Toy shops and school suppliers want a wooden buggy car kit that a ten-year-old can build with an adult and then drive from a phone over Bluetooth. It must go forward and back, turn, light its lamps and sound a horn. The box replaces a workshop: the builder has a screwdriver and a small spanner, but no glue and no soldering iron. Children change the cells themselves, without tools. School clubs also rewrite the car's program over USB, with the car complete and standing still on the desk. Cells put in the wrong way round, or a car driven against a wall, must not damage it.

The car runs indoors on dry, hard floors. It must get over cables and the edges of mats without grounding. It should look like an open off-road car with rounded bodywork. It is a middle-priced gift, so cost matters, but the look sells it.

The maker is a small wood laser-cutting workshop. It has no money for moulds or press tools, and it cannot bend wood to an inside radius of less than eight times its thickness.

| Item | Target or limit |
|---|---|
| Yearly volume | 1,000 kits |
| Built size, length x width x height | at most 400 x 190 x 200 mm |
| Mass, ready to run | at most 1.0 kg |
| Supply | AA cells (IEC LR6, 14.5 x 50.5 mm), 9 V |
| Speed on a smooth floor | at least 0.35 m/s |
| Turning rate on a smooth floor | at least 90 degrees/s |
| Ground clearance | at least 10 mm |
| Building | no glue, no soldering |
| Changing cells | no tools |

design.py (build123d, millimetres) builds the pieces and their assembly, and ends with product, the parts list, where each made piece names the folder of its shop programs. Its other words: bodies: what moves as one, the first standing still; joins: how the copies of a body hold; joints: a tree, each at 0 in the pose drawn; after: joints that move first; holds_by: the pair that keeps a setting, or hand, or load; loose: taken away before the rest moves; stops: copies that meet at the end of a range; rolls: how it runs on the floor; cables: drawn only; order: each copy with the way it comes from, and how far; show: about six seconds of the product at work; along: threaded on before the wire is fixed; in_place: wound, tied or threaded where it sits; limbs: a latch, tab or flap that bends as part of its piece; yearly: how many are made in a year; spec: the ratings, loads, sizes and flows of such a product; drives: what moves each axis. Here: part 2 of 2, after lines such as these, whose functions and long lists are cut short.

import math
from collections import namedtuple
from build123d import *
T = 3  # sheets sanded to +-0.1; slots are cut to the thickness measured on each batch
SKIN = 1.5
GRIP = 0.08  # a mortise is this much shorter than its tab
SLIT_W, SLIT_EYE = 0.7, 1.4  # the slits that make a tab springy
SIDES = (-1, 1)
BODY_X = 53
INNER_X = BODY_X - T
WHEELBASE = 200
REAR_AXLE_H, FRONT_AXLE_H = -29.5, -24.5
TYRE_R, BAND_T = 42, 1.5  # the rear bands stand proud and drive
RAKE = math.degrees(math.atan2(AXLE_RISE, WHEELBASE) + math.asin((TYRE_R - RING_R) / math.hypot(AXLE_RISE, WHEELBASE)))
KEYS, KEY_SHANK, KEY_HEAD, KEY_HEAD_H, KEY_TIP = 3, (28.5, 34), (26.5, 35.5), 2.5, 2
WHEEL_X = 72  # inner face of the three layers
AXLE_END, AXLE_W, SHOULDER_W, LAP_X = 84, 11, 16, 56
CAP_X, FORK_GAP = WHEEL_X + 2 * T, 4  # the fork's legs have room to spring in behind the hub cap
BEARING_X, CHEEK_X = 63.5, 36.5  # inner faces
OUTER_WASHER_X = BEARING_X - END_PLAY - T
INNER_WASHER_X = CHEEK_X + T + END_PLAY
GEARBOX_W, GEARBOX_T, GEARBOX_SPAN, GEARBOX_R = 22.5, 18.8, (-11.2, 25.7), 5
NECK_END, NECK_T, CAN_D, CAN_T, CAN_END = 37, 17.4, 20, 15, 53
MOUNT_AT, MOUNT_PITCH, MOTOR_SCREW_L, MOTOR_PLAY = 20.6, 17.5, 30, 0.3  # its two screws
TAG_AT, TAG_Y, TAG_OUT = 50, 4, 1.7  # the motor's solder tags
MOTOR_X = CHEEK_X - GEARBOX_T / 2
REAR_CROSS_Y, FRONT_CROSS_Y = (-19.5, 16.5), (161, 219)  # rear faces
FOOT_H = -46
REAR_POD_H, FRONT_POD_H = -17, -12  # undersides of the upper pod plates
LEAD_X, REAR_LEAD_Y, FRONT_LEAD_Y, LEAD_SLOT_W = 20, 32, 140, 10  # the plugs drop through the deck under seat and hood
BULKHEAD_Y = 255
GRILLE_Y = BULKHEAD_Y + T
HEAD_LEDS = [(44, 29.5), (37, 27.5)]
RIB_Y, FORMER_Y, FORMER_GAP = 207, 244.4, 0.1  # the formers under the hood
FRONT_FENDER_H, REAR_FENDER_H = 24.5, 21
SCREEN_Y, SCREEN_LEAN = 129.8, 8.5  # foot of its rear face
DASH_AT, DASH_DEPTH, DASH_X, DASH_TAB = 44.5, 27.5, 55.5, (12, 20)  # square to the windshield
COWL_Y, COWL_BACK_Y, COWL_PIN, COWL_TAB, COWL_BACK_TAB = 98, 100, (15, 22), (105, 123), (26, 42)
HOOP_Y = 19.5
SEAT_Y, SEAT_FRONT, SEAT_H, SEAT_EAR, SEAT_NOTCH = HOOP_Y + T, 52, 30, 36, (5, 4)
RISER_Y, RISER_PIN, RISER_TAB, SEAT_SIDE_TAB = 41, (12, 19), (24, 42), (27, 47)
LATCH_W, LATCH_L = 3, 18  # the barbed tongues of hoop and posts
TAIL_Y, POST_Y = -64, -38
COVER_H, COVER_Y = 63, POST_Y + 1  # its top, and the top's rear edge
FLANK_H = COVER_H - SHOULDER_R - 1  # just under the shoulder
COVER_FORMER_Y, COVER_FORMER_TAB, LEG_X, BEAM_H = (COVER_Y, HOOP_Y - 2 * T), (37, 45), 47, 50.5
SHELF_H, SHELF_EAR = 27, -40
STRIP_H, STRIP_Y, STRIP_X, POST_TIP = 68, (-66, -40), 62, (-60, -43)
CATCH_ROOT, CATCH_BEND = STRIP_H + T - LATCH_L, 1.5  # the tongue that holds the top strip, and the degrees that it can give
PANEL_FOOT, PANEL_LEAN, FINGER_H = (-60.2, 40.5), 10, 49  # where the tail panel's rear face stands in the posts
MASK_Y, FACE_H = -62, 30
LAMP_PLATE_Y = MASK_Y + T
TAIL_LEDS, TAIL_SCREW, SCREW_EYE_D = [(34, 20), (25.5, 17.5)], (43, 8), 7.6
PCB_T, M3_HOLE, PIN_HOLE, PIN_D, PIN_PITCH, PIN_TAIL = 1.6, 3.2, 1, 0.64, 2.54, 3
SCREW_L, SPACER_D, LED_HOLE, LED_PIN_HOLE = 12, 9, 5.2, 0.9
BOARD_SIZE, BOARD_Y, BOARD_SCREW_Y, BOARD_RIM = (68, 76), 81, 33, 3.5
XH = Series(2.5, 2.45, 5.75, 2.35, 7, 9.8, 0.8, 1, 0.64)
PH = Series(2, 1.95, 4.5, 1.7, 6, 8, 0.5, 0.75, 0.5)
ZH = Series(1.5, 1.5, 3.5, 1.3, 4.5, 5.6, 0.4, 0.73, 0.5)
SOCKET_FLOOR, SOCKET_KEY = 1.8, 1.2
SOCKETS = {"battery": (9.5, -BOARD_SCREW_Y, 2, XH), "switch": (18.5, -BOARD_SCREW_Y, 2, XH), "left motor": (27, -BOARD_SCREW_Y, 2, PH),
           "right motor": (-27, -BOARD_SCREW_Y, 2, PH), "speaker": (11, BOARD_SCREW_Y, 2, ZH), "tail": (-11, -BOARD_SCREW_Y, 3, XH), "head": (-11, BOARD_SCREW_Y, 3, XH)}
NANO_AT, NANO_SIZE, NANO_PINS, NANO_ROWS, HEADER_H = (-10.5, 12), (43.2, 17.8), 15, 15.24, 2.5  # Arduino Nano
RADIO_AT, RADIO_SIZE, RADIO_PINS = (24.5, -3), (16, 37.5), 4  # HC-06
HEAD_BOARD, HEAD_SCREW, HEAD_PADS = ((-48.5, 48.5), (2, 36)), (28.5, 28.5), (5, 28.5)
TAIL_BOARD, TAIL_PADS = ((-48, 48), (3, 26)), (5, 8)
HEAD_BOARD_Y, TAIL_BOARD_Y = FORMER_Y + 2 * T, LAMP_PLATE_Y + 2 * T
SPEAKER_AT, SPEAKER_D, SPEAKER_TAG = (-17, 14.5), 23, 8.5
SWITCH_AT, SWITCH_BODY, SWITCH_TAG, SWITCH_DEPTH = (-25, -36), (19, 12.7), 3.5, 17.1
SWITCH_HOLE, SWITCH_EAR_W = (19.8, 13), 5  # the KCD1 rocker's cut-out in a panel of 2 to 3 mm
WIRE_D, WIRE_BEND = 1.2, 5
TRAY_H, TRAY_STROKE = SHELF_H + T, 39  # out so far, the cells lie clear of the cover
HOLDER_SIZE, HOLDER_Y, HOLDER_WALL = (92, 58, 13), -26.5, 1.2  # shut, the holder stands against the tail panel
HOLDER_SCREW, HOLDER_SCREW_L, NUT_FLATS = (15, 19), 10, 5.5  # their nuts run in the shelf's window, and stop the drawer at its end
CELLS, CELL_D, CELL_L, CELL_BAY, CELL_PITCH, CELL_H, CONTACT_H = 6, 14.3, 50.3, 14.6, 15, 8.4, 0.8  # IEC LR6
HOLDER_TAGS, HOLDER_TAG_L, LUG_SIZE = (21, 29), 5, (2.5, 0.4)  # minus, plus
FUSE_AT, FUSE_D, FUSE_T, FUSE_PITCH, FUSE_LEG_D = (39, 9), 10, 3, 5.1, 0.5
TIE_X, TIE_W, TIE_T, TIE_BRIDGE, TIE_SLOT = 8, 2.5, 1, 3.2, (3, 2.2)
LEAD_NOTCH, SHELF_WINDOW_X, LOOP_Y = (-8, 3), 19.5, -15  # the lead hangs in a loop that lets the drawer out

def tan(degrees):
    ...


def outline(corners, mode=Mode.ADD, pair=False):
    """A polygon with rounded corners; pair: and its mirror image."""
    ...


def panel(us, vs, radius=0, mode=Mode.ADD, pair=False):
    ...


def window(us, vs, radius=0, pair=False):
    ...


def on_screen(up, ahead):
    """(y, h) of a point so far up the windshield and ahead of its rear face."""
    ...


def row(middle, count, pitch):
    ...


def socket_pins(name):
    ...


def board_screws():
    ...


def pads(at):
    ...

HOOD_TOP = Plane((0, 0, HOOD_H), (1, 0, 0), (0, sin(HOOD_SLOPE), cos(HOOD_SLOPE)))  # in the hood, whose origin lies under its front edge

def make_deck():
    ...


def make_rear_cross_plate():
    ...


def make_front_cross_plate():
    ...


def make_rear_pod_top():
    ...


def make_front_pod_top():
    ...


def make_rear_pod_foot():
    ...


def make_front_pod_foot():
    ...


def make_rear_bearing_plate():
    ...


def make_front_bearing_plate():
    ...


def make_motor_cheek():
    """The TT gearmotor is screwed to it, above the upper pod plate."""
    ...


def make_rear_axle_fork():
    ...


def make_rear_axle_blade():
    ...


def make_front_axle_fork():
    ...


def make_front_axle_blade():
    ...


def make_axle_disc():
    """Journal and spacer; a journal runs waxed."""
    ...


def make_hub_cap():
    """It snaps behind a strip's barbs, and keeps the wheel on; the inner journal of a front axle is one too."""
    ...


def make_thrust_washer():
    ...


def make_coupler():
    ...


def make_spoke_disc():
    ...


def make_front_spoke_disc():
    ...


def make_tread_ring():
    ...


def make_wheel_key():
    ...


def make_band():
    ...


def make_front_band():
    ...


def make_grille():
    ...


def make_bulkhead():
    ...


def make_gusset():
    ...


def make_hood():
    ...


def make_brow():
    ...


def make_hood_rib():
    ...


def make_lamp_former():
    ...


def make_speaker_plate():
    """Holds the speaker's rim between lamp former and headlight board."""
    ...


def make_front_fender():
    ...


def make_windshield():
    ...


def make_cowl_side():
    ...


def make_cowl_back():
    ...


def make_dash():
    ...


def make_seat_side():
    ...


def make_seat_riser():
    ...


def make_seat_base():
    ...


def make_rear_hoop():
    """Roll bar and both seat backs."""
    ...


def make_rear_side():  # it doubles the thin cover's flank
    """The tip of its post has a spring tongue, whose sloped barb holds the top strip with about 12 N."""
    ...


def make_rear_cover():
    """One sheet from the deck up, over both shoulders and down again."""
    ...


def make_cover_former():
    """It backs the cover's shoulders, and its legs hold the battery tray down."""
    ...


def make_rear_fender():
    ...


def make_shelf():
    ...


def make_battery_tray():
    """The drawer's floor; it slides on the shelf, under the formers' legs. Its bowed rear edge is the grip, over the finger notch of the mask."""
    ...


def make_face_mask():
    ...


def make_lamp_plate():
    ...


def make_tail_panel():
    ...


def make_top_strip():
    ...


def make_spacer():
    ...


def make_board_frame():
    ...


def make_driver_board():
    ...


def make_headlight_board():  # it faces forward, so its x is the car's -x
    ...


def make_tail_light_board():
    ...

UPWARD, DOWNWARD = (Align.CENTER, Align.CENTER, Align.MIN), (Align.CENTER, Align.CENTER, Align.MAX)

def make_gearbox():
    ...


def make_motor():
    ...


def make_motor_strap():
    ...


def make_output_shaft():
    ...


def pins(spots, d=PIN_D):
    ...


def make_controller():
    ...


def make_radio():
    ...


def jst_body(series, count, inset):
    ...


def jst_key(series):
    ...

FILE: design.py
def jst_socket(series, count):
    with BuildPart() as socket:
        with BuildSketch():
            jst_body(series, count, 0)
        extrude(amount=series.high)
        with BuildSketch(Plane.XY.offset(SOCKET_FLOOR)):
            jst_body(series, count, series.wall)
            jst_key(series)
        extrude(amount=series.high, mode=Mode.SUBTRACT)
        pins([(x, 0) for x in row(0, count, series.pitch)], series.pin)
    return socket.part


def jst_plug(series, count):
    with BuildPart() as plug:
        with BuildSketch(Plane.XY.offset(SOCKET_FLOOR)):
            jst_body(series, count, series.wall - GRIP / 2)
            jst_key(series)
        extrude(amount=series.mated - SOCKET_FLOOR)
        with BuildSketch(Plane.XY.offset(series.mated)):
            jst_body(series, count, 0.1)
        extrude(amount=-1)
    return plug.part


def make_socket_2():
    return jst_socket(XH, 2)


def make_socket_3():
    return jst_socket(XH, 3)


def make_motor_socket():
    return jst_socket(PH, 2)


def make_speaker_socket():
    return jst_socket(ZH, 2)


def make_plug_2():
    return jst_plug(XH, 2)


def make_plug_3():
    return jst_plug(XH, 3)


def make_motor_plug():
    return jst_plug(PH, 2)


def make_speaker_plug():
    return jst_plug(ZH, 2)


def make_led():
    with BuildPart() as led:
        Cylinder(2.9, 1, align=UPWARD)
        Cylinder(2.5, 6.1, align=UPWARD)
        with Locations((0, 0, 6.1)):
            Sphere(2.5)
        with Locations(*((0, y) for y in row(0, 2, PIN_PITCH))):
            Box(0.5, 0.5, 4, align=DOWNWARD)
    return led.part


def make_speaker():
    with BuildPart() as speaker:
        with BuildSketch(Plane.XZ):
            rim = SPEAKER_D / 2
            outline([(0, -6), (5.5, -6), (5.5, -T), (rim, -T), (rim, 0), (rim - 1.5, 0), (4, -1.5), (0, -0.6)])
        revolve(axis=Axis.Z)
        with Locations(*((s * SPEAKER_TAG, 0, -T) for s in SIDES)):
            Box(2, 3, 0.8, align=DOWNWARD)
    return speaker.part


def make_switch():
    with BuildPart() as switch:
        Box(*SWITCH_BODY, 11, align=DOWNWARD)
        body, edge = SWITCH_BODY[0] / 2, SWITCH_HOLE[0] / 2
        with BuildSketch(Plane.XZ):  # spring ears
            outline([(body, -11), (edge + 0.5, -T), (edge, -T), (edge, -1), (body + 0.1, -1), (body + 0.1, -8), (body, -8)], pair=True)
        extrude(amount=SWITCH_EAR_W / 2, both=True)
        Box(21, 15, 2, align=UPWARD)
        with BuildSketch(Plane.XZ):
            outline([(-8.3, 2), (8.3, 2), (8.3, 5.1), (-8.3, 3.1)])
        extrude(amount=5, both=True)
        with Locations(*((s * SWITCH_TAG, 0) for s in SIDES)):
            Box(0.8, 4.8, SWITCH_DEPTH, align=DOWNWARD)
    return switch.part


def cell_place(k):
    """Cell k in the holder: its minus end on a spring, every second cell turned round."""
    way, bay = (-1) ** k, HOLDER_SIZE[1] / 2 - HOLDER_WALL
    return Plane((row(0, CELLS, CELL_PITCH)[k], way * (bay - CONTACT_H - CELL_L), CELL_H), (1, 0, 0), (0, way, 0))


def make_holder():
    with BuildPart() as holder:
        Box(*HOLDER_SIZE, align=UPWARD)
        bay = HOLDER_SIZE[1] - 2 * HOLDER_WALL
        with Locations(*((x, 0, CELL_H) for x in row(0, CELLS, CELL_PITCH))):
            Cylinder(CELL_BAY / 2, bay, rotation=(90, 0, 0), mode=Mode.SUBTRACT)
            Box(CELL_D - 0.8, bay, CELL_D, align=UPWARD, mode=Mode.SUBTRACT)
        with Locations(*(cell_place(k).location for k in range(CELLS))):
            Cone(4, 2.5, bay - CONTACT_H - CELL_L, align=DOWNWARD)  # spring
            with Locations((0, 0, CELL_L)):
                Cylinder(2.5, CONTACT_H, align=UPWARD)
        with Locations(*((s * HOLDER_SCREW[0], HOLDER_SCREW[1], HOLDER_WALL) for s in SIDES)):
            Cylinder(3.2, HOLDER_SIZE[2], align=UPWARD, mode=Mode.SUBTRACT)
            Cylinder(M3_HOLE / 2, HOLDER_WALL, align=DOWNWARD, mode=Mode.SUBTRACT)
        with Locations(*((x, (HOLDER_SIZE[1] + HOLDER_TAG_L) / 2, (FUSE_T - FUSE_LEG_D) / 2) for x in HOLDER_TAGS)):
            Box(LUG_SIZE[0], HOLDER_TAG_L, LUG_SIZE[1], align=DOWNWARD)
    return holder.part


def make_fuse():
    """One leg is soldered on the holder's plus tag, the other to the red core; the sleeves over both are left undrawn"""
    with BuildPart() as fuse:
        Cylinder(FUSE_D / 2, FUSE_T, align=UPWARD)
        fillet(fuse.edges().filter_by(GeomType.CIRCLE), 1)
        with BuildSketch(Plane.YZ):
            with Locations(*((y, FUSE_T / 2) for y in row(0, 2, FUSE_PITCH))):
                Circle(FUSE_LEG_D / 2)
        extrude(amount=HOLDER_TAGS[1] - LUG_SIZE[0] / 2 - FUSE_AT[0])
    return fuse.part


def make_cable_tie():
    """Round both cores and a bridge of the tray, whose top is z = 0."""
    half = TIE_BRIDGE / 2
    with BuildPart() as tie:
        with BuildSketch(Plane.YZ):
            panel((-half - TIE_T, half + TIE_T), (-T - TIE_T, WIRE_D + TIE_T), TIE_T)
            window((-half, half), (-T, WIRE_D))
        extrude(amount=TIE_W / 2, both=True)
        with Locations((0, 0, WIRE_D)):
            Box(4.5, 4.5, 3.5, align=UPWARD)
    return tie.part


def make_cell():
    with BuildPart() as cell:
        Cylinder(CELL_D / 2, CELL_L - 1.2, align=UPWARD)
        chamfer(cell.edges().filter_by(GeomType.CIRCLE), 0.4)
        Cylinder(2.55, CELL_L, align=UPWARD)
    return cell.part


def pan_screw(length):
    with BuildPart() as screw:
        Cylinder(2.8, 2.4, align=UPWARD)
        fillet(screw.edges().sort_by(Axis.Z)[-1], 1.3)
        Cylinder(1.5, length, align=DOWNWARD)
        with Locations((0, 0, 2.4)):
            for turn in (0, 90):
                Box(3, 0.7, 1.4, rotation=(0, 0, turn), align=DOWNWARD, mode=Mode.SUBTRACT)
    return screw.part


def make_screw():
    return pan_screw(SCREW_L)


def make_motor_screw():
    return pan_screw(MOTOR_SCREW_L)


def make_holder_screw():
    return pan_screw(HOLDER_SCREW_L)


def make_nut():
    with BuildPart() as nut:
        with BuildSketch():
            RegularPolygon(NUT_FLATS / 2, 6, major_radius=False)
        extrude(amount=2.4)
        with Locations((0, 0, 2.4)):
            Cone(2.6, 2.2, 1.6, align=UPWARD)  # collar with the nylon insert
        Cylinder(1.5, 4, align=UPWARD, mode=Mode.SUBTRACT)
    return nut.part


# ---- Placing. The body stands nose down on its four wheels.
BODY = Pos(0, 0, TYRE_R) * Rot(-RAKE, 0, 0) * Pos(0, 0, -REAR_AXLE_H)


def level(h, x=0, y=0, side=1):
    """A lying plate with its underside at h; the left one is turned over."""
    return BODY * Pos(side * x, y, h + (T if side < 0 else 0)) * Rot(0, 180 * (side < 0), 0)


def facing(way, y, x=0, h=0):
    """At (x, y, h), with its z forward (1) or rearward (-1) and its y up."""
    return BODY * Plane((x, y, h), (-way, 0, 0), (0, way, 0)).location


def across(y):
    """A plate across the car with its rear face at y."""
    return facing(-1, y + T)


def along(x, y=0, h=0, side=1, thick=T):
    """A plate along the car with its inner face at x."""
    return BODY * Plane((x if side > 0 else -x - thick, y, h), (0, 1, 0), (1, 0, 0)).location


def leaning(y, h, lean):
    return BODY * Pos(0, y, h) * Rot(lean, 0, 0)


def axle(side, y, h, turn=0):
    """On a wheel's axis in the car's middle: z outward, x toward the first key."""
    return BODY * Plane((0, y, h), (0, 0, -1), (side, 0, 0)).location * Rot(0, 0, turn)


REAR = [axle(s, 0, REAR_AXLE_H) for s in SIDES]
FRONT = [axle(s, WHEELBASE, FRONT_AXLE_H, turn) for s, turn in zip(SIDES, (0, 180))]
WHEELS = REAR + FRONT
MOTORS = [w * Pos(0, 0, CHEEK_X) * Rot(0, 0, 180) for w in REAR]
STRIP = Plane((0, -T / 2, LAP_X), (0, 0, 1), (0, 1, 0)).location
KEY = Plane((KEY_SHANK[0], T / 2, WHEEL_X + 3 * T), (1, 0, 0), (0, -1, 0)).location
ON_EDGE = Plane((0, T, 0), (1, 0, 0), (0, -1, 0)).location
JOURNAL_XS = [OUTER_WASHER_X + k * T for k in (1, 2)]
SPACER_XS = [WHEEL_X - T, WHEEL_X]
MOUNTS = [m * Pos(MOUNT_AT, y) for m in MOTORS for y in row(0, 2, MOUNT_PITCH)]
OVER = Rot(0, 180, 0)
BOARD_H = -2 * T - PCB_T  # the face with the parts
BOARD = level(BOARD_H, y=BOARD_Y) * OVER
HOLDER = level(TRAY_H + T, y=HOLDER_Y)
HOLDER_SCREWS = [HOLDER * Pos(s * HOLDER_SCREW[0], HOLDER_SCREW[1]) for s in SIDES]


def sockets(series, count):
    return [BOARD * Pos(x, y) for x, y, *kind in SOCKETS.values() if kind == [count, series]]


if __name__ == "__main__":
    rear_cross, front_cross = make_rear_cross_plate(), make_front_cross_plate()
    rear_top, front_top, rear_foot, front_foot = make_rear_pod_top(), make_front_pod_top(), make_rear_pod_foot(), make_front_pod_foot()
    rear_bearing, front_bearing, cheek = make_rear_bearing_plate(), make_front_bearing_plate(), make_motor_cheek()
    rear_fork, rear_blade, front_fork, front_blade = make_rear_axle_fork(), make_rear_axle_blade(), make_front_axle_fork(), make_front_axle_blade()
    disc, cap, washer, coupler = make_axle_disc(), make_hub_cap(), make_thrust_washer(), make_coupler()
    spokes, front_spokes, ring, key = make_spoke_disc(), make_front_spoke_disc(), make_tread_ring(), make_wheel_key()
    band, front_band = make_band(), make_front_band()
    gearbox, motor, strap, shaft = make_gearbox(), make_motor(), make_motor_strap(), make_output_shaft()
    front_fender, rear_fender, cowl_side, seat_side, rear_side = make_front_fender(), make_rear_fender(), make_cowl_side(), make_seat_side(), make_rear_side()
    spacer, led, cell, screw, nut = make_spacer(), make_led(), make_cell(), make_screw(), make_nut()
    cover_former, motor_screw, holder_screw = make_cover_former(), make_motor_screw(), make_holder_screw()
    motor_socket, motor_plug = make_motor_socket(), make_motor_plug()
    socket_2, socket_3, plug_2, plug_3 = make_socket_2(), make_socket_3(), make_plug_2(), make_plug_3()
    assembly = Compound(children=[
        level(-T) * make_deck(),  # Deck-1
        *[across(y) * rear_cross for y in REAR_CROSS_Y],  # Rear cross plate
        *[across(y) * front_cross for y in FRONT_CROSS_Y],  # Front cross plate
        *[level(REAR_POD_H, CHEEK_X, 0, s) * rear_top for s in SIDES],  # Rear pod top
        *[level(FRONT_POD_H, CHEEK_X, WHEELBASE, s) * front_top for s in SIDES],  # Front pod top
        *[level(FOOT_H - T, CHEEK_X, 0, s) * rear_foot for s in SIDES],  # Rear pod foot
        *[level(FOOT_H - T, CHEEK_X, WHEELBASE, s) * front_foot for s in SIDES],  # Front pod foot
        *[along(BEARING_X, 0, REAR_AXLE_H, s) * rear_bearing for s in SIDES],  # Rear bearing plate
        *[along(x, WHEELBASE, FRONT_AXLE_H, s) * front_bearing for x in (BEARING_X, CHEEK_X) for s in SIDES],  # Front bearing plate
        *[along(CHEEK_X, 0, REAR_AXLE_H, s) * cheek for s in SIDES],  # Motor cheek
        *[m * gearbox for m in MOTORS],  # Gearbox
        *[m * motor for m in MOTORS],  # Motor
        *[m * strap for m in MOTORS],  # Motor strap
        *[m * shaft for m in MOTORS],  # Output shaft
        *[m * Pos(0, 0, T) * motor_screw for m in MOUNTS],  # Motor screw
        *[w * Pos(0, 0, INNER_WASHER_X + k * T) * coupler for k in range(2) for w in REAR],  # Coupler
        *[w * STRIP * rear_fork for w in REAR],  # Rear axle fork
        *[w * Rot(0, 0, 90) * STRIP * rear_blade for w in REAR],  # Rear axle blade
        *[w * STRIP * front_fork for w in FRONT],  # Front axle fork
        *[w * Rot(0, 0, 90) * STRIP * front_blade for w in FRONT],  # Front axle blade
        *[w * Pos(0, 0, OUTER_WASHER_X) * washer for w in WHEELS],  # Thrust washer
        *[w * Pos(0, 0, INNER_WASHER_X) * Rot(0, 0, 90) * washer for w in FRONT],  # Thrust washer
        *[w * Pos(0, 0, x) * disc for x in (*JOURNAL_XS, *SPACER_XS) for w in WHEELS],  # Axle disc
        *[w * Pos(0, 0, CAP_X) * cap for w in WHEELS],  # Hub cap
        *[w * Pos(0, 0, INNER_WASHER_X - T) * Rot(0, 0, 90) * cap for w in FRONT],  # Hub cap
        *[w * Pos(0, 0, WHEEL_X + T) * spokes for w in REAR],  # Spoke disc
        *[w * Pos(0, 0, WHEEL_X + T) * front_spokes for w in FRONT],  # Front spoke disc
        *[w * Pos(0, 0, WHEEL_X + T) * band for w in REAR],  # Tyre band
        *[w * Pos(0, 0, WHEEL_X + T) * front_band for w in FRONT],  # Front band
        *[w * Pos(0, 0, x) * ring for x in (WHEEL_X, WHEEL_X + 2 * T) for w in WHEELS],  # Tread ring
        *[w * Rot(0, 0, k * 360 / KEYS) * KEY * key for k in range(KEYS) for w in WHEELS],  # Wheel key
        across(GRILLE_Y) * make_grille(),  # Grille-1
        across(BULKHEAD_Y) * make_bulkhead(),  # Bulkhead-1
        along(-T / 2, GRILLE_Y + T) * make_gusset(),  # Gusset-1
        level(0, y=BULKHEAD_Y) * make_hood(),  # Hood-1
        level(0, y=BULKHEAD_Y) * HOOD_TOP.offset(-2 * SKIN).location * make_brow(),  # Brow-1
        across(RIB_Y) * make_hood_rib(),  # Hood rib-1
        across(FORMER_Y) * make_lamp_former(),  # Lamp former-1
        *[level(FRONT_FENDER_H, BODY_X, WHEELBASE, s) * front_fender for s in SIDES],  # Front fender
        leaning(SCREEN_Y, 0, SCREEN_LEAN) * ON_EDGE * make_windshield(),  # Windshield-1
        *[along(INNER_X, COWL_Y, side=s) * cowl_side for s in SIDES],  # Cowl side
        across(COWL_BACK_Y) * make_cowl_back(),  # Cowl back-1
        leaning(*on_screen(DASH_AT, 0), SCREEN_LEAN) * make_dash(),  # Dash-1
        *[along(INNER_X, SEAT_Y, side=s) * seat_side for s in SIDES],  # Seat side
        across(RISER_Y) * make_seat_riser(),  # Seat riser-1
        level(SEAT_H, y=SEAT_Y) * make_seat_base(),  # Seat base-1
        across(HOOP_Y) * make_rear_hoop(),  # Rear hoop-1
        *[along(INNER_X, TAIL_Y, side=s, thick=SKIN) * rear_side for s in SIDES],  # Rear side
        level(COVER_H, y=COVER_Y) * make_rear_cover(),  # Rear cover-1
        *[facing(-1, y + T, h=FLANK_H) * cover_former for y in COVER_FORMER_Y],  # Cover former
        *[level(REAR_FENDER_H, BODY_X, 0, s) * rear_fender for s in SIDES],  # Rear fender
        level(SHELF_H) * make_shelf(),  # Shelf-1
        level(TRAY_H) * make_battery_tray(),  # Battery tray-1
        across(MASK_Y) * make_face_mask(),  # Face mask-1
        across(LAMP_PLATE_Y) * make_lamp_plate(),  # Lamp plate-1
        leaning(*PANEL_FOOT, PANEL_LEAN) * ON_EDGE * make_tail_panel(),  # Tail panel-1
        level(STRIP_H, y=STRIP_Y[0]) * make_top_strip(),  # Top strip-1
        level(-2 * T, y=BOARD_Y) * make_board_frame(),  # Board frame-1
        BOARD * Pos(0, 0, -PCB_T) * make_driver_board(),  # Driver board-1
        BOARD * Pos(*NANO_AT) * make_controller(),  # Controller-1
        BOARD * Pos(*RADIO_AT) * make_radio(),  # Bluetooth module-1
        *[place * socket_2 for place in sockets(XH, 2)],  # Socket 2 way
        *[place * socket_3 for place in sockets(XH, 3)],  # Socket 3 way
        *[place * motor_socket for place in sockets(PH, 2)],  # Motor socket
        sockets(ZH, 2)[0] * make_speaker_socket(),  # Speaker socket-1
        *[place * plug_2 for place in sockets(XH, 2)],  # Plug 2 way
        *[place * plug_3 for place in sockets(XH, 3)],  # Plug 3 way
        *[place * motor_plug for place in sockets(PH, 2)],  # Motor plug
        sockets(ZH, 2)[0] * make_speaker_plug(),  # Speaker plug-1
        facing(1, HEAD_BOARD_Y) * make_headlight_board(),  # Headlight board-1
        facing(-1, TAIL_BOARD_Y + PCB_T) * make_tail_light_board(),  # Tail light board-1
        *[facing(1, HEAD_BOARD_Y + PCB_T, s * x, h) * led for x, h in HEAD_LEDS for s in SIDES],  # White LED
        *[facing(-1, TAIL_BOARD_Y, s * TAIL_LEDS[1][0], TAIL_LEDS[1][1]) * led for s in SIDES],  # White LED
        *[facing(-1, TAIL_BOARD_Y, s * TAIL_LEDS[0][0], TAIL_LEDS[0][1]) * led for s in SIDES],  # Red LED
        across(FORMER_Y + T) * make_speaker_plate(),  # Speaker plate-1
        *[facing(1, LAMP_PLATE_Y + T, s * TAIL_SCREW[0], TAIL_SCREW[1]) * spacer for s in SIDES],  # Spacer
        *[facing(1, HEAD_BOARD_Y + PCB_T, s * HEAD_SCREW[0], HEAD_SCREW[1]) * screw for s in SIDES],  # Screw
        *[facing(-1, LAMP_PLATE_Y, s * TAIL_SCREW[0], TAIL_SCREW[1]) * screw for s in SIDES],  # Screw
        *[level(0, x, BOARD_Y + y) * screw for x, y in board_screws()],  # Screw
        *[place * Pos(0, 0, HOLDER_WALL) * holder_screw for place in HOLDER_SCREWS],  # Holder screw
        *[facing(-1, FORMER_Y, s * HEAD_SCREW[0], HEAD_SCREW[1]) * nut for s in SIDES],  # Nut
        *[facing(1, TAIL_BOARD_Y + PCB_T, s * TAIL_SCREW[0], TAIL_SCREW[1]) * nut for s in SIDES],  # Nut
        *[BOARD * Pos(x, y) * nut for x, y in board_screws()],  # Nut
        *[place * Pos(0, 0, -T) * OVER * nut for place in HOLDER_SCREWS],  # Nut
        *[m * Pos(0, 0, -GEARBOX_T) * OVER * nut for m in MOUNTS],  # Nut
        facing(1, HEAD_BOARD_Y, *SPEAKER_AT) * make_speaker(),  # Speaker-1
        level(-T, *SWITCH_AT) * OVER * make_switch(),  # Power switch-1
        HOLDER * make_holder(),  # Battery holder-1
        level(TRAY_H + T, *FUSE_AT) * make_fuse(),  # Battery fuse-1
        level(TRAY_H + T, TIE_X, FUSE_AT[1]) * make_cable_tie(),  # Cable tie-1
        *[HOLDER * cell_place(k).location * cell for k in range(CELLS)],  # Cell
    ])


def spot(x, y, h):
    """A point of the body, in the product's frame."""
    return list((BODY * Pos(x, y, h)).position)


def way(x, y, h, lean=0):
    """A direction of the body, leant back by so many degrees, in the product's frame."""
    return list((Rot(lean - RAKE, 0, 0) * Pos(x, y, h)).position)


def wire(colour, *corners, on_drawer=0):
    """One core, straight from corner to corner, with a bend at each; its start and so many bends move with the battery drawer."""
    points = [Vector(*c) for c in corners]
    runs = [(b - a).normalized() for a, b in zip(points, points[1:])]
    marks = [(points[0], runs[0])]
    for corner, before, after in zip(points[1:], runs, runs[1:]):
        reach = WIRE_BEND * tan(before.get_angle(after) / 2)
        marks += [(corner - before * reach, before), (corner + after * reach, after)]
    marks.append((points[-1], runs[-1]))
    bodies = ["battery drawer" if on_drawer and k <= 2 * on_drawer else "frame" for k in range(len(marks))]
    return {"d": WIRE_D, "finish": f"{colour} plastic", "through": [[body, spot(*p), way(*d)] for body, (p, d) in zip(bodies, marks)]}


LOW_H, HIGH_H, UNDER_H = TAIL_PADS[1], 20, BOARD_H - XH.mated - WIRE_BEND - 0.5
MOTOR_LANES, SWITCH_LANES, BATTERY_LANES, SPEAKER_LANES = (16.5, 14.5), (-11.5, -9.5), (-5, -3), (-13, -11)


def to_socket(name, pin, x, h):
    """From a lane above the deck, down its slot, and from below into pin 1, 2 or 3 of a plug."""
    pin_x, pin_y = socket_pins(name)[pin - 1]
    slot_y, y = REAR_LEAD_Y if pin_y < 0 else FRONT_LEAD_Y, BOARD_Y + pin_y
    return [(x, slot_y, h), (x, slot_y, UNDER_H), (-pin_x, y, UNDER_H), (-pin_x, y, BOARD_H - SOCKETS[name][3].mated)]


def harness():
    wires = []
    tag_x, tag_h = MOTOR_X - CAN_T / 2 - TAG_OUT, REAR_AXLE_H + TAG_AT
    for side, name, order in zip(SIDES, ("left motor", "right motor"), ((2, 1), (1, 2))):
        for colour, x, y, pin in zip(("black", "red"), MOTOR_LANES, (TAG_Y, -TAG_Y), order):
            wires.append(wire(colour, (side * tag_x, y, tag_h), (side * x, y, LOW_H), *to_socket(name, pin, side * x, LOW_H)))
    switch_x, switch_y = SWITCH_AT
    for x, tag, h, pin in zip(SWITCH_LANES, (switch_x + SWITCH_TAG, switch_x - SWITCH_TAG), (HIGH_H, HIGH_H + 2), (2, 1)):
        wires.append(wire("red", (tag, switch_y, SWITCH_DEPTH - T), (tag, switch_y, h), (x, switch_y, h), (x, switch_y, LOW_H), *to_socket("switch", pin, x, LOW_H)))
    floor, starts = TRAY_H + T, zip(HOLDER_TAGS, row(FUSE_AT[1], 2, FUSE_PITCH))
    for colour, start, y, x, pin in zip(("black", "red"), starts, row(FUSE_AT[1], 2, WIRE_D + 0.2), BATTERY_LANES[::-1], (1, 2)):
        lying = floor + WIRE_D / 2
        wires.append(wire(colour, (*start, floor + FUSE_T / 2), (TIE_X + 4, y, lying), (x, y, lying), (x, y, HIGH_H), (x, LOOP_Y, HIGH_H), (x, LOOP_Y, LOW_H),
                          *to_socket("battery", pin, x, LOW_H), on_drawer=3))
    for name, at, y in (("tail", TAIL_PADS, TAIL_BOARD_Y + PCB_T), ("head", HEAD_PADS, HEAD_BOARD_Y)):
        for colour, (x, h), pin in zip(("black", "white", "red"), pads(at), (3, 2, 1)):
            wires.append(wire(colour, (x, y, h), *to_socket(name, pin, x, h)))
    for colour, x, side, pin in zip(("black", "red"), SPEAKER_LANES, SIDES, (2, 1)):
        tag, h = SPEAKER_AT[0] + side * SPEAKER_TAG, SPEAKER_AT[1]
        wires.append(wire(colour, (tag, FORMER_Y + T - 0.8, h), (tag, FORMER_Y - 10, h), (x, RIB_Y + 8, h), *to_socket("speaker", pin, x, h)))
    return wires


UP, DOWN, AHEAD, BEHIND = way(0, 0, 1), way(0, 0, -1), way(0, 1, 0), way(0, -1, 0)
WHEEL_NAMES = ["rear left", "rear right", "front left", "front right"]


def put(copies, direction=None, travel=20):
    step = {"put": [copies] if isinstance(copies, str) else list(copies)}
    return {**step, "from": direction, "travel": travel} if direction else step


def group(name, *steps):
    return {"group": name, "steps": list(steps)}


def named(piece, *numbers):
    return [f"{piece}-{n}" for n in numbers]


def pressed(copies, *into):
    return [[copy, other, "press"] for copy in ([copies] if isinstance(copies, str) else copies) for other in into]


def wheel_kit(n):
    """Wheel n, 1 to 4: its copies, their joins, the steps that build axle and wheel aside, and those that mount the wheel."""
    name, driven, k = WHEEL_NAMES[n - 1], n <= 2, (n - 1) % 2 + 1
    out, inward, end = [SIDES[k - 1], 0, 0], [-SIDES[k - 1], 0, 0], "Rear" if driven else "Front"
    strips, bearing = [f"{end} axle fork-{k}", f"{end} axle blade-{k}"], f"{end} bearing plate-{k}"
    (*journals, spacer_a, spacer_b), cap = named("Axle disc", *range(n, 17, 4)), f"Hub cap-{n}"
    inner = named("Coupler", k + 2, k) if driven else [f"Thrust washer-{k + 4}", f"Hub cap-{k + 4}"]
    spokes, band = (f"{piece}-{k}" for piece in (("Spoke disc", "Tyre band") if driven else ("Front spoke disc", "Front band")))
    rings, keys = named("Tread ring", n, n + 4), named("Wheel key", *range(n, 4 * KEYS + 1, 4))
    on_axle = [f"Thrust washer-{n}", *journals, spacer_a, spacer_b, spokes, cap]
    copies = [*strips, *on_axle, *inner, band, *rings, *keys] + [f"Output shaft-{k}"] * driven
    joins = [*pressed(on_axle, strips[1]), [cap, strips[0], "snap"], *pressed(keys, spokes, *rings), *pressed(band, spokes),
             *(pressed(inner, *strips, f"Output shaft-{k}") if driven else [*pressed(inner, strips[0]), [inner[1], strips[1], "snap"]])]
    last = ([put(f"Motor cheek-{k}", inward), put([f"{piece}-{k}" for piece in ("Gearbox", "Motor", "Motor strap", "Output shaft")], inward)] if driven
            else [put(f"Front bearing plate-{k + 2}", inward)])
    aside = [group(f"{name} axle", put(strips[0]), put(strips[1], out, 60), *(put(c, out, 30) for c in on_axle[:3]), *(put(c, inward) for c in inner), put(bearing, out, 30), *last),
             group(f"{name} wheel", put(spokes), put(band, out), put(rings[0], inward), put(rings[1], out), put(keys, out))]
    mount = [put(spacer_a, out), put(spacer_b, out), put(f"@{name} wheel", out), put(cap, out)]
    return {"copies": copies, "joins": joins, "aside": aside, "mount": mount, "tread": [band] if driven else rings}


def bogie(end, axles, *then):
    return group(f"{end.lower()} bogie", put(f"{end} cross plate-1"), put(named(f"{end} pod top", 1, 2), AHEAD), put(f"{end} cross plate-2", AHEAD),
                 *(put(f"@{name} axle", DOWN, 90) for name in axles), put(named(f"{end} pod foot", 1, 2), DOWN), *then)


def motor_fixing(k):
    """Both screws of motor k from outside, and their nuts from between the motors."""
    side = SIDES[k - 1]
    return [put(named("Motor screw", 2 * k - 1, 2 * k), [side, 0, 0], MOTOR_SCREW_L + 5), put(named("Nut", 2 * k + 7, 2 * k + 8), [-side, 0, 0], 10)]


def from_sides(piece, travel=20):
    return [put(f"{piece}-{k}", [s, 0, 0], travel) for k, s in enumerate(SIDES, 1)]


KITS = [wheel_kit(n) for n in range(1, 5)]
PLYWOOD = ["Deck", "Rear cross plate", "Front cross plate", "Rear pod top", "Front pod top", "Rear pod foot", "Front pod foot", "Rear bearing plate", "Front bearing plate",
           "Motor cheek", "Coupler", "Rear axle fork", "Rear axle blade", "Front axle fork", "Front axle blade", "Thrust washer", "Axle disc", "Spoke disc", "Tread ring",
           "Wheel key", "Grille", "Bulkhead", "Gusset", "Hood", "Brow", "Hood rib", "Lamp former", "Front fender", "Windshield", "Cowl side", "Cowl back", "Dash",
           "Seat side", "Seat riser", "Seat base", "Rear hoop", "Rear side", "Rear cover", "Rear fender", "Shelf", "Battery tray", "Face mask", "Lamp plate",
           "Tail panel", "Top strip", "Board frame", "Speaker plate", "Spacer", "Hub cap", "Front spoke disc", "Cover former"]
GEARMOTOR = "TT gear motor 1:120, 6 V, 100 rpm"
SOCKET_COPIES = [*(copy for piece in ("Socket 2 way", "Socket 3 way", "Motor socket") for copy in named(piece, 1, 2)), "Speaker socket-1"]
PLUG_COPIES = [copy.replace("Socket", "Plug").replace("socket", "plug") for copy in SOCKET_COPIES]
ON_DRIVER_BOARD = ["Controller-1", "Bluetooth module-1", *SOCKET_COPIES]

HEAD_LAMPS, TAIL_LAMPS = named("White LED", 1, 2, 3, 4), named("White LED", 5, 6) + named("Red LED", 1, 2)
CELL_COPIES = named("Cell", *range(1, CELLS + 1))
DRAWER = ["Battery tray-1", "Battery holder-1", "Battery fuse-1", "Cable tie-1", *named("Holder screw", 1, 2), *named("Nut", 7, 8), *CELL_COPIES]
CATCHES = {"left catch": CATCH_BEND, "right catch": CATCH_BEND}

product = {
    "name": "Bluetooth plywood kit car",
    "yearly": 1000,
    "pieces": {
        **{name: {"folder": name.lower().replace(" ", "_"), "material": "plywood", "finish": "plywood"} for name in PLYWOOD},
        **{name: {"folder": name.lower().replace(" ", "_"), "material": "FR4", "finish": "green plastic"} for name in ("Driver board", "Headlight board", "Tail light board")},
        "Gearbox": {"bought": GEARMOTOR, "finish": "#e0b818 plastic", "material": "ABS", "grams": 12},
        "Motor": {"bought": GEARMOTOR, "finish": "zinc steel", "material": "steel DC01", "grams": 16},
        "Motor strap": {"bought": GEARMOTOR, "finish": "clear", "material": "PVC", "grams": 0.5},
        "Output shaft": {"bought": GEARMOTOR, "finish": "white plastic", "material": "acetal (POM)", "grams": 2},
        **{name: {"bought": "rubber band, 3 mm wide", "finish": "#e2bd22 plastic", "material": "rubber NR", "grams": 1} for name in ("Tyre band", "Front band")},
        "Controller": {"bought": "Arduino Nano controller module, 5 V", "finish": "blue plastic", "material": "FR4", "grams": 7},
        "Bluetooth module": {"bought": "HC-06 Bluetooth serial module, 5 V 40 mA", "finish": "blue plastic", "material": "FR4", "grams": 4},
        "Socket 2 way": {"bought": "JST B2B-XH-A socket, 3 A", "finish": "white plastic", "material": "PA6", "grams": 0.3},
        "Socket 3 way": {"bought": "JST B3B-XH-A socket, 3 A", "finish": "white plastic", "material": "PA6", "grams": 0.4},
        "Plug 2 way": {"bought": "JST XHP-2 plug, 3 A", "finish": "white plastic", "material": "PA6", "grams": 0.3},
        "Plug 3 way": {"bought": "JST XHP-3 plug, 3 A", "finish": "white plastic", "material": "PA6", "grams": 0.4},
        "Motor socket": {"bought": "JST B2B-PH-K socket, 2 A", "finish": "white plastic", "material": "PA6", "grams": 0.2},
        "Motor plug": {"bought": "JST PHR-2 plug, 2 A", "finish": "white plastic", "material": "PA6", "grams": 0.2},
        "Speaker socket": {"bought": "JST B2B-ZR socket, 1 A", "finish": "white plastic", "material": "PA6", "grams": 0.1},
        "Speaker plug": {"bought": "JST ZHR-2 plug, 1 A", "finish": "white plastic", "material": "PA6", "grams": 0.1},
        "White LED": {"bought": "LED 5", "finish": "clear"},
        "Red LED": {"bought": "LED 5", "finish": "#e01810 plastic"},
        "Speaker": {"bought": "speaker 23 mm, 32 ohm 0.5 W", "finish": "black plastic", "material": "ABS", "grams": 4},
        "Power switch": {"bought": "KCD1 snap-in rocker switch, 6 A", "finish": "black plastic", "material": "PA6", "grams": 4},
        "Battery holder": {"bought": "battery holder 6 x AA, flat, with spring contacts", "finish": "black plastic", "material": "PP", "grams": 26},
        "Battery fuse": {"bought": "resettable PTC fuse, radial, 1.6 A hold, 16 V", "finish": "#d8b030 plastic", "grams": 0.5},
        "Cable tie": {"bought": "cable tie 2.5 mm", "finish": "black plastic", "material": "PA6", "grams": 0.1},
        "Cell": {"bought": "CELL AA", "grams": 23},
        "Screw": {"bought": f"ISO7045 M3x{SCREW_L}"},
        "Motor screw": {"bought": f"ISO7045 M3x{MOTOR_SCREW_L}"},
        "Holder screw": {"bought": f"ISO7045 M3x{HOLDER_SCREW_L}"},
        "Nut": {"bought": "ISO10511 M3"},
    },
    "bodies": {"frame": ["Deck-1"], **{f"{name} wheel": kit["copies"] for name, kit in zip(WHEEL_NAMES, KITS)},
               "top strip": ["Top strip-1"], "tail panel": ["Tail panel-1"], "battery drawer": DRAWER},
    "joins": [
        *(join for kit in KITS for join in kit["joins"]),
        *(join for end in ("Rear", "Front") for k in (1, 2) for join in
          pressed(f"{end} pod top-{k}", *named(f"{end} cross plate", 1, 2)) + pressed(f"{end} bearing plate-{k}", f"{end} pod top-{k}", f"{end} pod foot-{k}")),
        *([f"{end} pod foot-{k}", f"{end} cross plate-{n}", "snap"] for end in ("Rear", "Front") for k in (1, 2) for n in (1, 2)),
        *(join for k in (1, 2) for join in pressed(f"Front bearing plate-{k + 2}", f"Front pod top-{k}", f"Front pod foot-{k}")
          + pressed(f"Motor cheek-{k}", f"Rear pod top-{k}", f"Rear pod foot-{k}")),
        *([copy, "Deck-1", "snap"] for copy in (*named("Rear cross plate", 1, 2), *named("Front cross plate", 1, 2), "Rear hoop-1", "Power switch-1")),
        *pressed([*(c for piece in ("Cowl side", "Seat side") for c in named(piece, 1, 2)), "Rear cover-1", "Grille-1", "Bulkhead-1", "Gusset-1",
                  "Hood-1", "Hood rib-1", "Lamp former-1", "Cowl back-1", "Seat riser-1", "Face mask-1", "Lamp plate-1"], "Deck-1"),
        *pressed(["Windshield-1", *named("Front fender", 1, 2)], "Hood-1"),
        *pressed("Gusset-1", "Grille-1"),
        *pressed(named("Cowl side", 1, 2), "Cowl back-1", "Dash-1"),
        *pressed(named("Seat side", 1, 2), "Seat riser-1"),
        *pressed(["Seat base-1", "Shelf-1", "Rear cover-1"], "Rear hoop-1"),
        *pressed(named("Cover former", 1, 2), *named("Rear side", 1, 2)),
        *(join for k in (1, 2) for join in pressed(f"Rear fender-{k}", "Rear cover-1", f"Rear side-{k}")),
        ["Battery fuse-1", "Battery holder-1", "solder"],
        ["Cable tie-1", "Battery tray-1", "tie"],
        *([cell, "Battery holder-1", "snap"] for cell in CELL_COPIES),
        *([plug, socket, "press"] for plug, socket in zip(PLUG_COPIES, SOCKET_COPIES)),
        *([part, "Driver board-1", "solder"] for part in ON_DRIVER_BOARD),
        *([lamp, "Headlight board-1", "solder"] for lamp in HEAD_LAMPS),
        *([lamp, "Tail light board-1", "solder"] for lamp in TAIL_LAMPS),
    ],
    "joints": [
        *({"name": name, "type": "hinge", "on": "frame", "moves": f"{name} wheel", "at": list((w * Pos(0, 0, BEARING_X + T / 2)).position), "axis": [-1, 0, 0]}
          for name, w in zip(WHEEL_NAMES, WHEELS)),
        # To change the cells: unclip the top strip, lift out the tail panel, which locks the drawer, and draw this out to its stop.
        {"name": "top strip", "type": "slide", "on": "frame", "moves": "top strip", "at": spot(0, sum(POST_TIP) / 2, STRIP_H), "axis": UP, "range": [0, 60],
         "loose": True, "holds_by": ["Rear side-1", "Top strip-1"], "after": CATCHES},
        {"name": "tail panel", "type": "slide", "on": "frame", "moves": "tail panel", "at": spot(0, *PANEL_FOOT), "axis": way(0, 0, 1, PANEL_LEAN), "range": [0, 45],
         "loose": True, "after": {**CATCHES, "top strip": 60}},
        {"name": "battery drawer", "type": "slide", "on": "frame", "moves": "battery drawer", "at": spot(0, HOLDER_Y, TRAY_H), "axis": BEHIND, "range": [0, TRAY_STROKE],
         "after": {**CATCHES, "top strip": 60, "tail panel": 45}},
    ],
    "limbs": [{"name": name, "of": f"Rear side-{k}", "at": spot(side * INNER_X, POST_TIP[1] - LATCH_W / 2, CATCH_ROOT), "axis": [1, 0, 0], "range": [0, CATCH_BEND],
               "box": [[POST_TIP[1] - TAIL_Y - LATCH_W - 0.1, CATCH_ROOT, -1], [POST_TIP[1] - TAIL_Y + SLIT_W - 0.1, STRIP_H + 3 * T, T]]}
              for k, (name, side) in enumerate(zip(CATCHES, SIDES), 1)],
    "stops": [{"joint": "battery drawer", "at": 0, "between": ["Battery tray-1", "Rear hoop-1"]},
              {"joint": "battery drawer", "at": TRAY_STROKE, "between": ["Nut-7", "Shelf-1"]}],
    # 0.44 m/s. Running takes 0.014 N m a wheel. In a turn the rear wheels grip and run opposite ways, and the front ones, with 30% of the weight,
    #   slide sideways on their teeth: 0.04 to 0.06 N m at a friction of 0.2 to 0.35, about 150 degrees a second. Peak is at the driver's limit of about 1 A.
    "drives": [{"joint": name, "by": [f"Gearbox-{k}", f"Output shaft-{k}"], "rated": 0.04, "peak": 0.11, "speed": 600} for k, name in enumerate(WHEEL_NAMES[:2], 1)],
    "rolls": {"along": [0, 1, 0], "wheels": [[name, *kit["tread"]] for name, kit in zip(WHEEL_NAMES, KITS)]},
    # 9 V, 1.3 A in a turn and 2.3 A at most: six AA cells, the fuse on the holder's plus tag, the battery plug, the power switch (the only stop; it cuts the drives).
    #   A MOSFET behind the switch blocks reversed cells.
    #   Each motor (6 V by pulse width, 0.3 A running, limited to 1.06 A) hangs on one bridge of the DRV8848 by a two-core lead, behind a 0.5 A PTC of its own.
    #   Its current goes to an analog input of the controller, which stops it after two seconds over 0.7 A.
    # 5 V, 0.25 A: a step-down converter, for the controller, the Bluetooth module, the speaker (one transistor, a two-core lead)
    #   and the headlight and tail light boards (two transistors and a three-core lead each, 27 mA a channel at most).
    #   A diode ahead of it keeps USB power off the motors. It needs 5.1 V; half-used cells (7.5 V, 1.3 ohm) give it 5.35 V in a turn,
    #   and 4.7 V with both motors stalled, which it passes on; the controller runs from 4.5 V.
    # There are no brakes, encoders or other sensors. All cores are 0.25 mm2, the speaker's 0.08.
    # The switch's two leads end in 4.8 mm push-on receptacles, which are left undrawn
    "cables": harness(),
    "order": [
        *(step for kit in KITS for step in kit["aside"]),
        bogie("Rear", WHEEL_NAMES[:2], *motor_fixing(1), *motor_fixing(2)),
        bogie("Front", WHEEL_NAMES[2:]),
        group("driver", put("Driver board-1"), put(ON_DRIVER_BOARD, DOWN)),
        group("headlights", put("Headlight board-1"), put(HEAD_LAMPS, AHEAD)),
        group("tail lights", put("Tail light board-1"), put(TAIL_LAMPS, BEHIND)),
        group("nose", put("Lamp former-1"), put("Speaker plate-1", AHEAD), put("Speaker-1", AHEAD), put("@headlights", AHEAD), put(named("Screw", 1, 2), AHEAD),
              put(named("Nut", 1, 2), BEHIND), put("Bulkhead-1", AHEAD), put("Grille-1", AHEAD), put("Gusset-1", AHEAD)),
        group("face", put("Lamp plate-1"), put(named("Screw", 3, 4), BEHIND), put(named("Spacer", 1, 2), AHEAD), put("@tail lights", AHEAD),
              put(named("Nut", 3, 4), AHEAD), put("Face mask-1", BEHIND)),
        group("drawer", put("Battery tray-1"), put("Battery holder-1", UP, 40), put(named("Holder screw", 1, 2), UP, 30),
              put(named("Nut", 7, 8), DOWN), put("Battery fuse-1", UP), {**put("Cable tie-1"), "in_place": "tied"}, put(CELL_COPIES, UP, 40)),
        group("battery", put("Shelf-1"), put("@drawer", UP)),
        group("rear box", put("Rear side-1"), put(named("Cover former", 1, 2), [1, 0, 0]), put("Rear side-2", [1, 0, 0]), put("Rear cover-1", UP, 90),
              put("Rear hoop-1", AHEAD), put("@battery", BEHIND, 100)),
        group("seat", put("Seat riser-1"), *from_sides("Seat side")),
        group("cowl", put("Cowl back-1"), *from_sides("Cowl side"), put("Dash-1", way(0, 0, 1, SCREEN_LEAN))),
        group("bonnet", put("Hood-1"), put("Windshield-1", way(0, -1, 0, SCREEN_LEAN))),
        put("Deck-1"),
        put("Board frame-1", DOWN), put("@driver", DOWN), put(named("Screw", 5, 6), UP), put(named("Nut", 5, 6), DOWN),
        # Each unit comes with its lead and plug. Once it stands, the plug is dropped through the nearer slot of the open deck.
        put("Power switch-1", DOWN, 30),
        put("@rear bogie", DOWN, 50), put("@front bogie", DOWN),
        put("@face", UP, 50), put("@nose", UP, 60), put("Hood rib-1", UP, 60), put("Brow-1", UP),
        put("@rear box", UP, 60), put("@seat", UP, 110), put("Seat base-1", AHEAD, 40), put("@cowl", UP, 110), put("@bonnet", UP, 110),
        put("Tail panel-1", way(0, 0, 1, PANEL_LEAN), 50), put("Top strip-1", UP),
        *from_sides("Front fender"), *from_sides("Rear fender"),
        *(step for kit in KITS for step in kit["mount"]),
        put(PLUG_COPIES, DOWN),
    ],
    "show": [{"light": True, "seconds": 0.5}, {"move": {"roll": 400}, "seconds": 2.5}, {"move": {"roll": -130}, "seconds": 2}, {"move": {"roll": 0}, "seconds": 1}],
    "spec": {"size": [360, 160, 180], "grams": 850, "volts": 9},
}
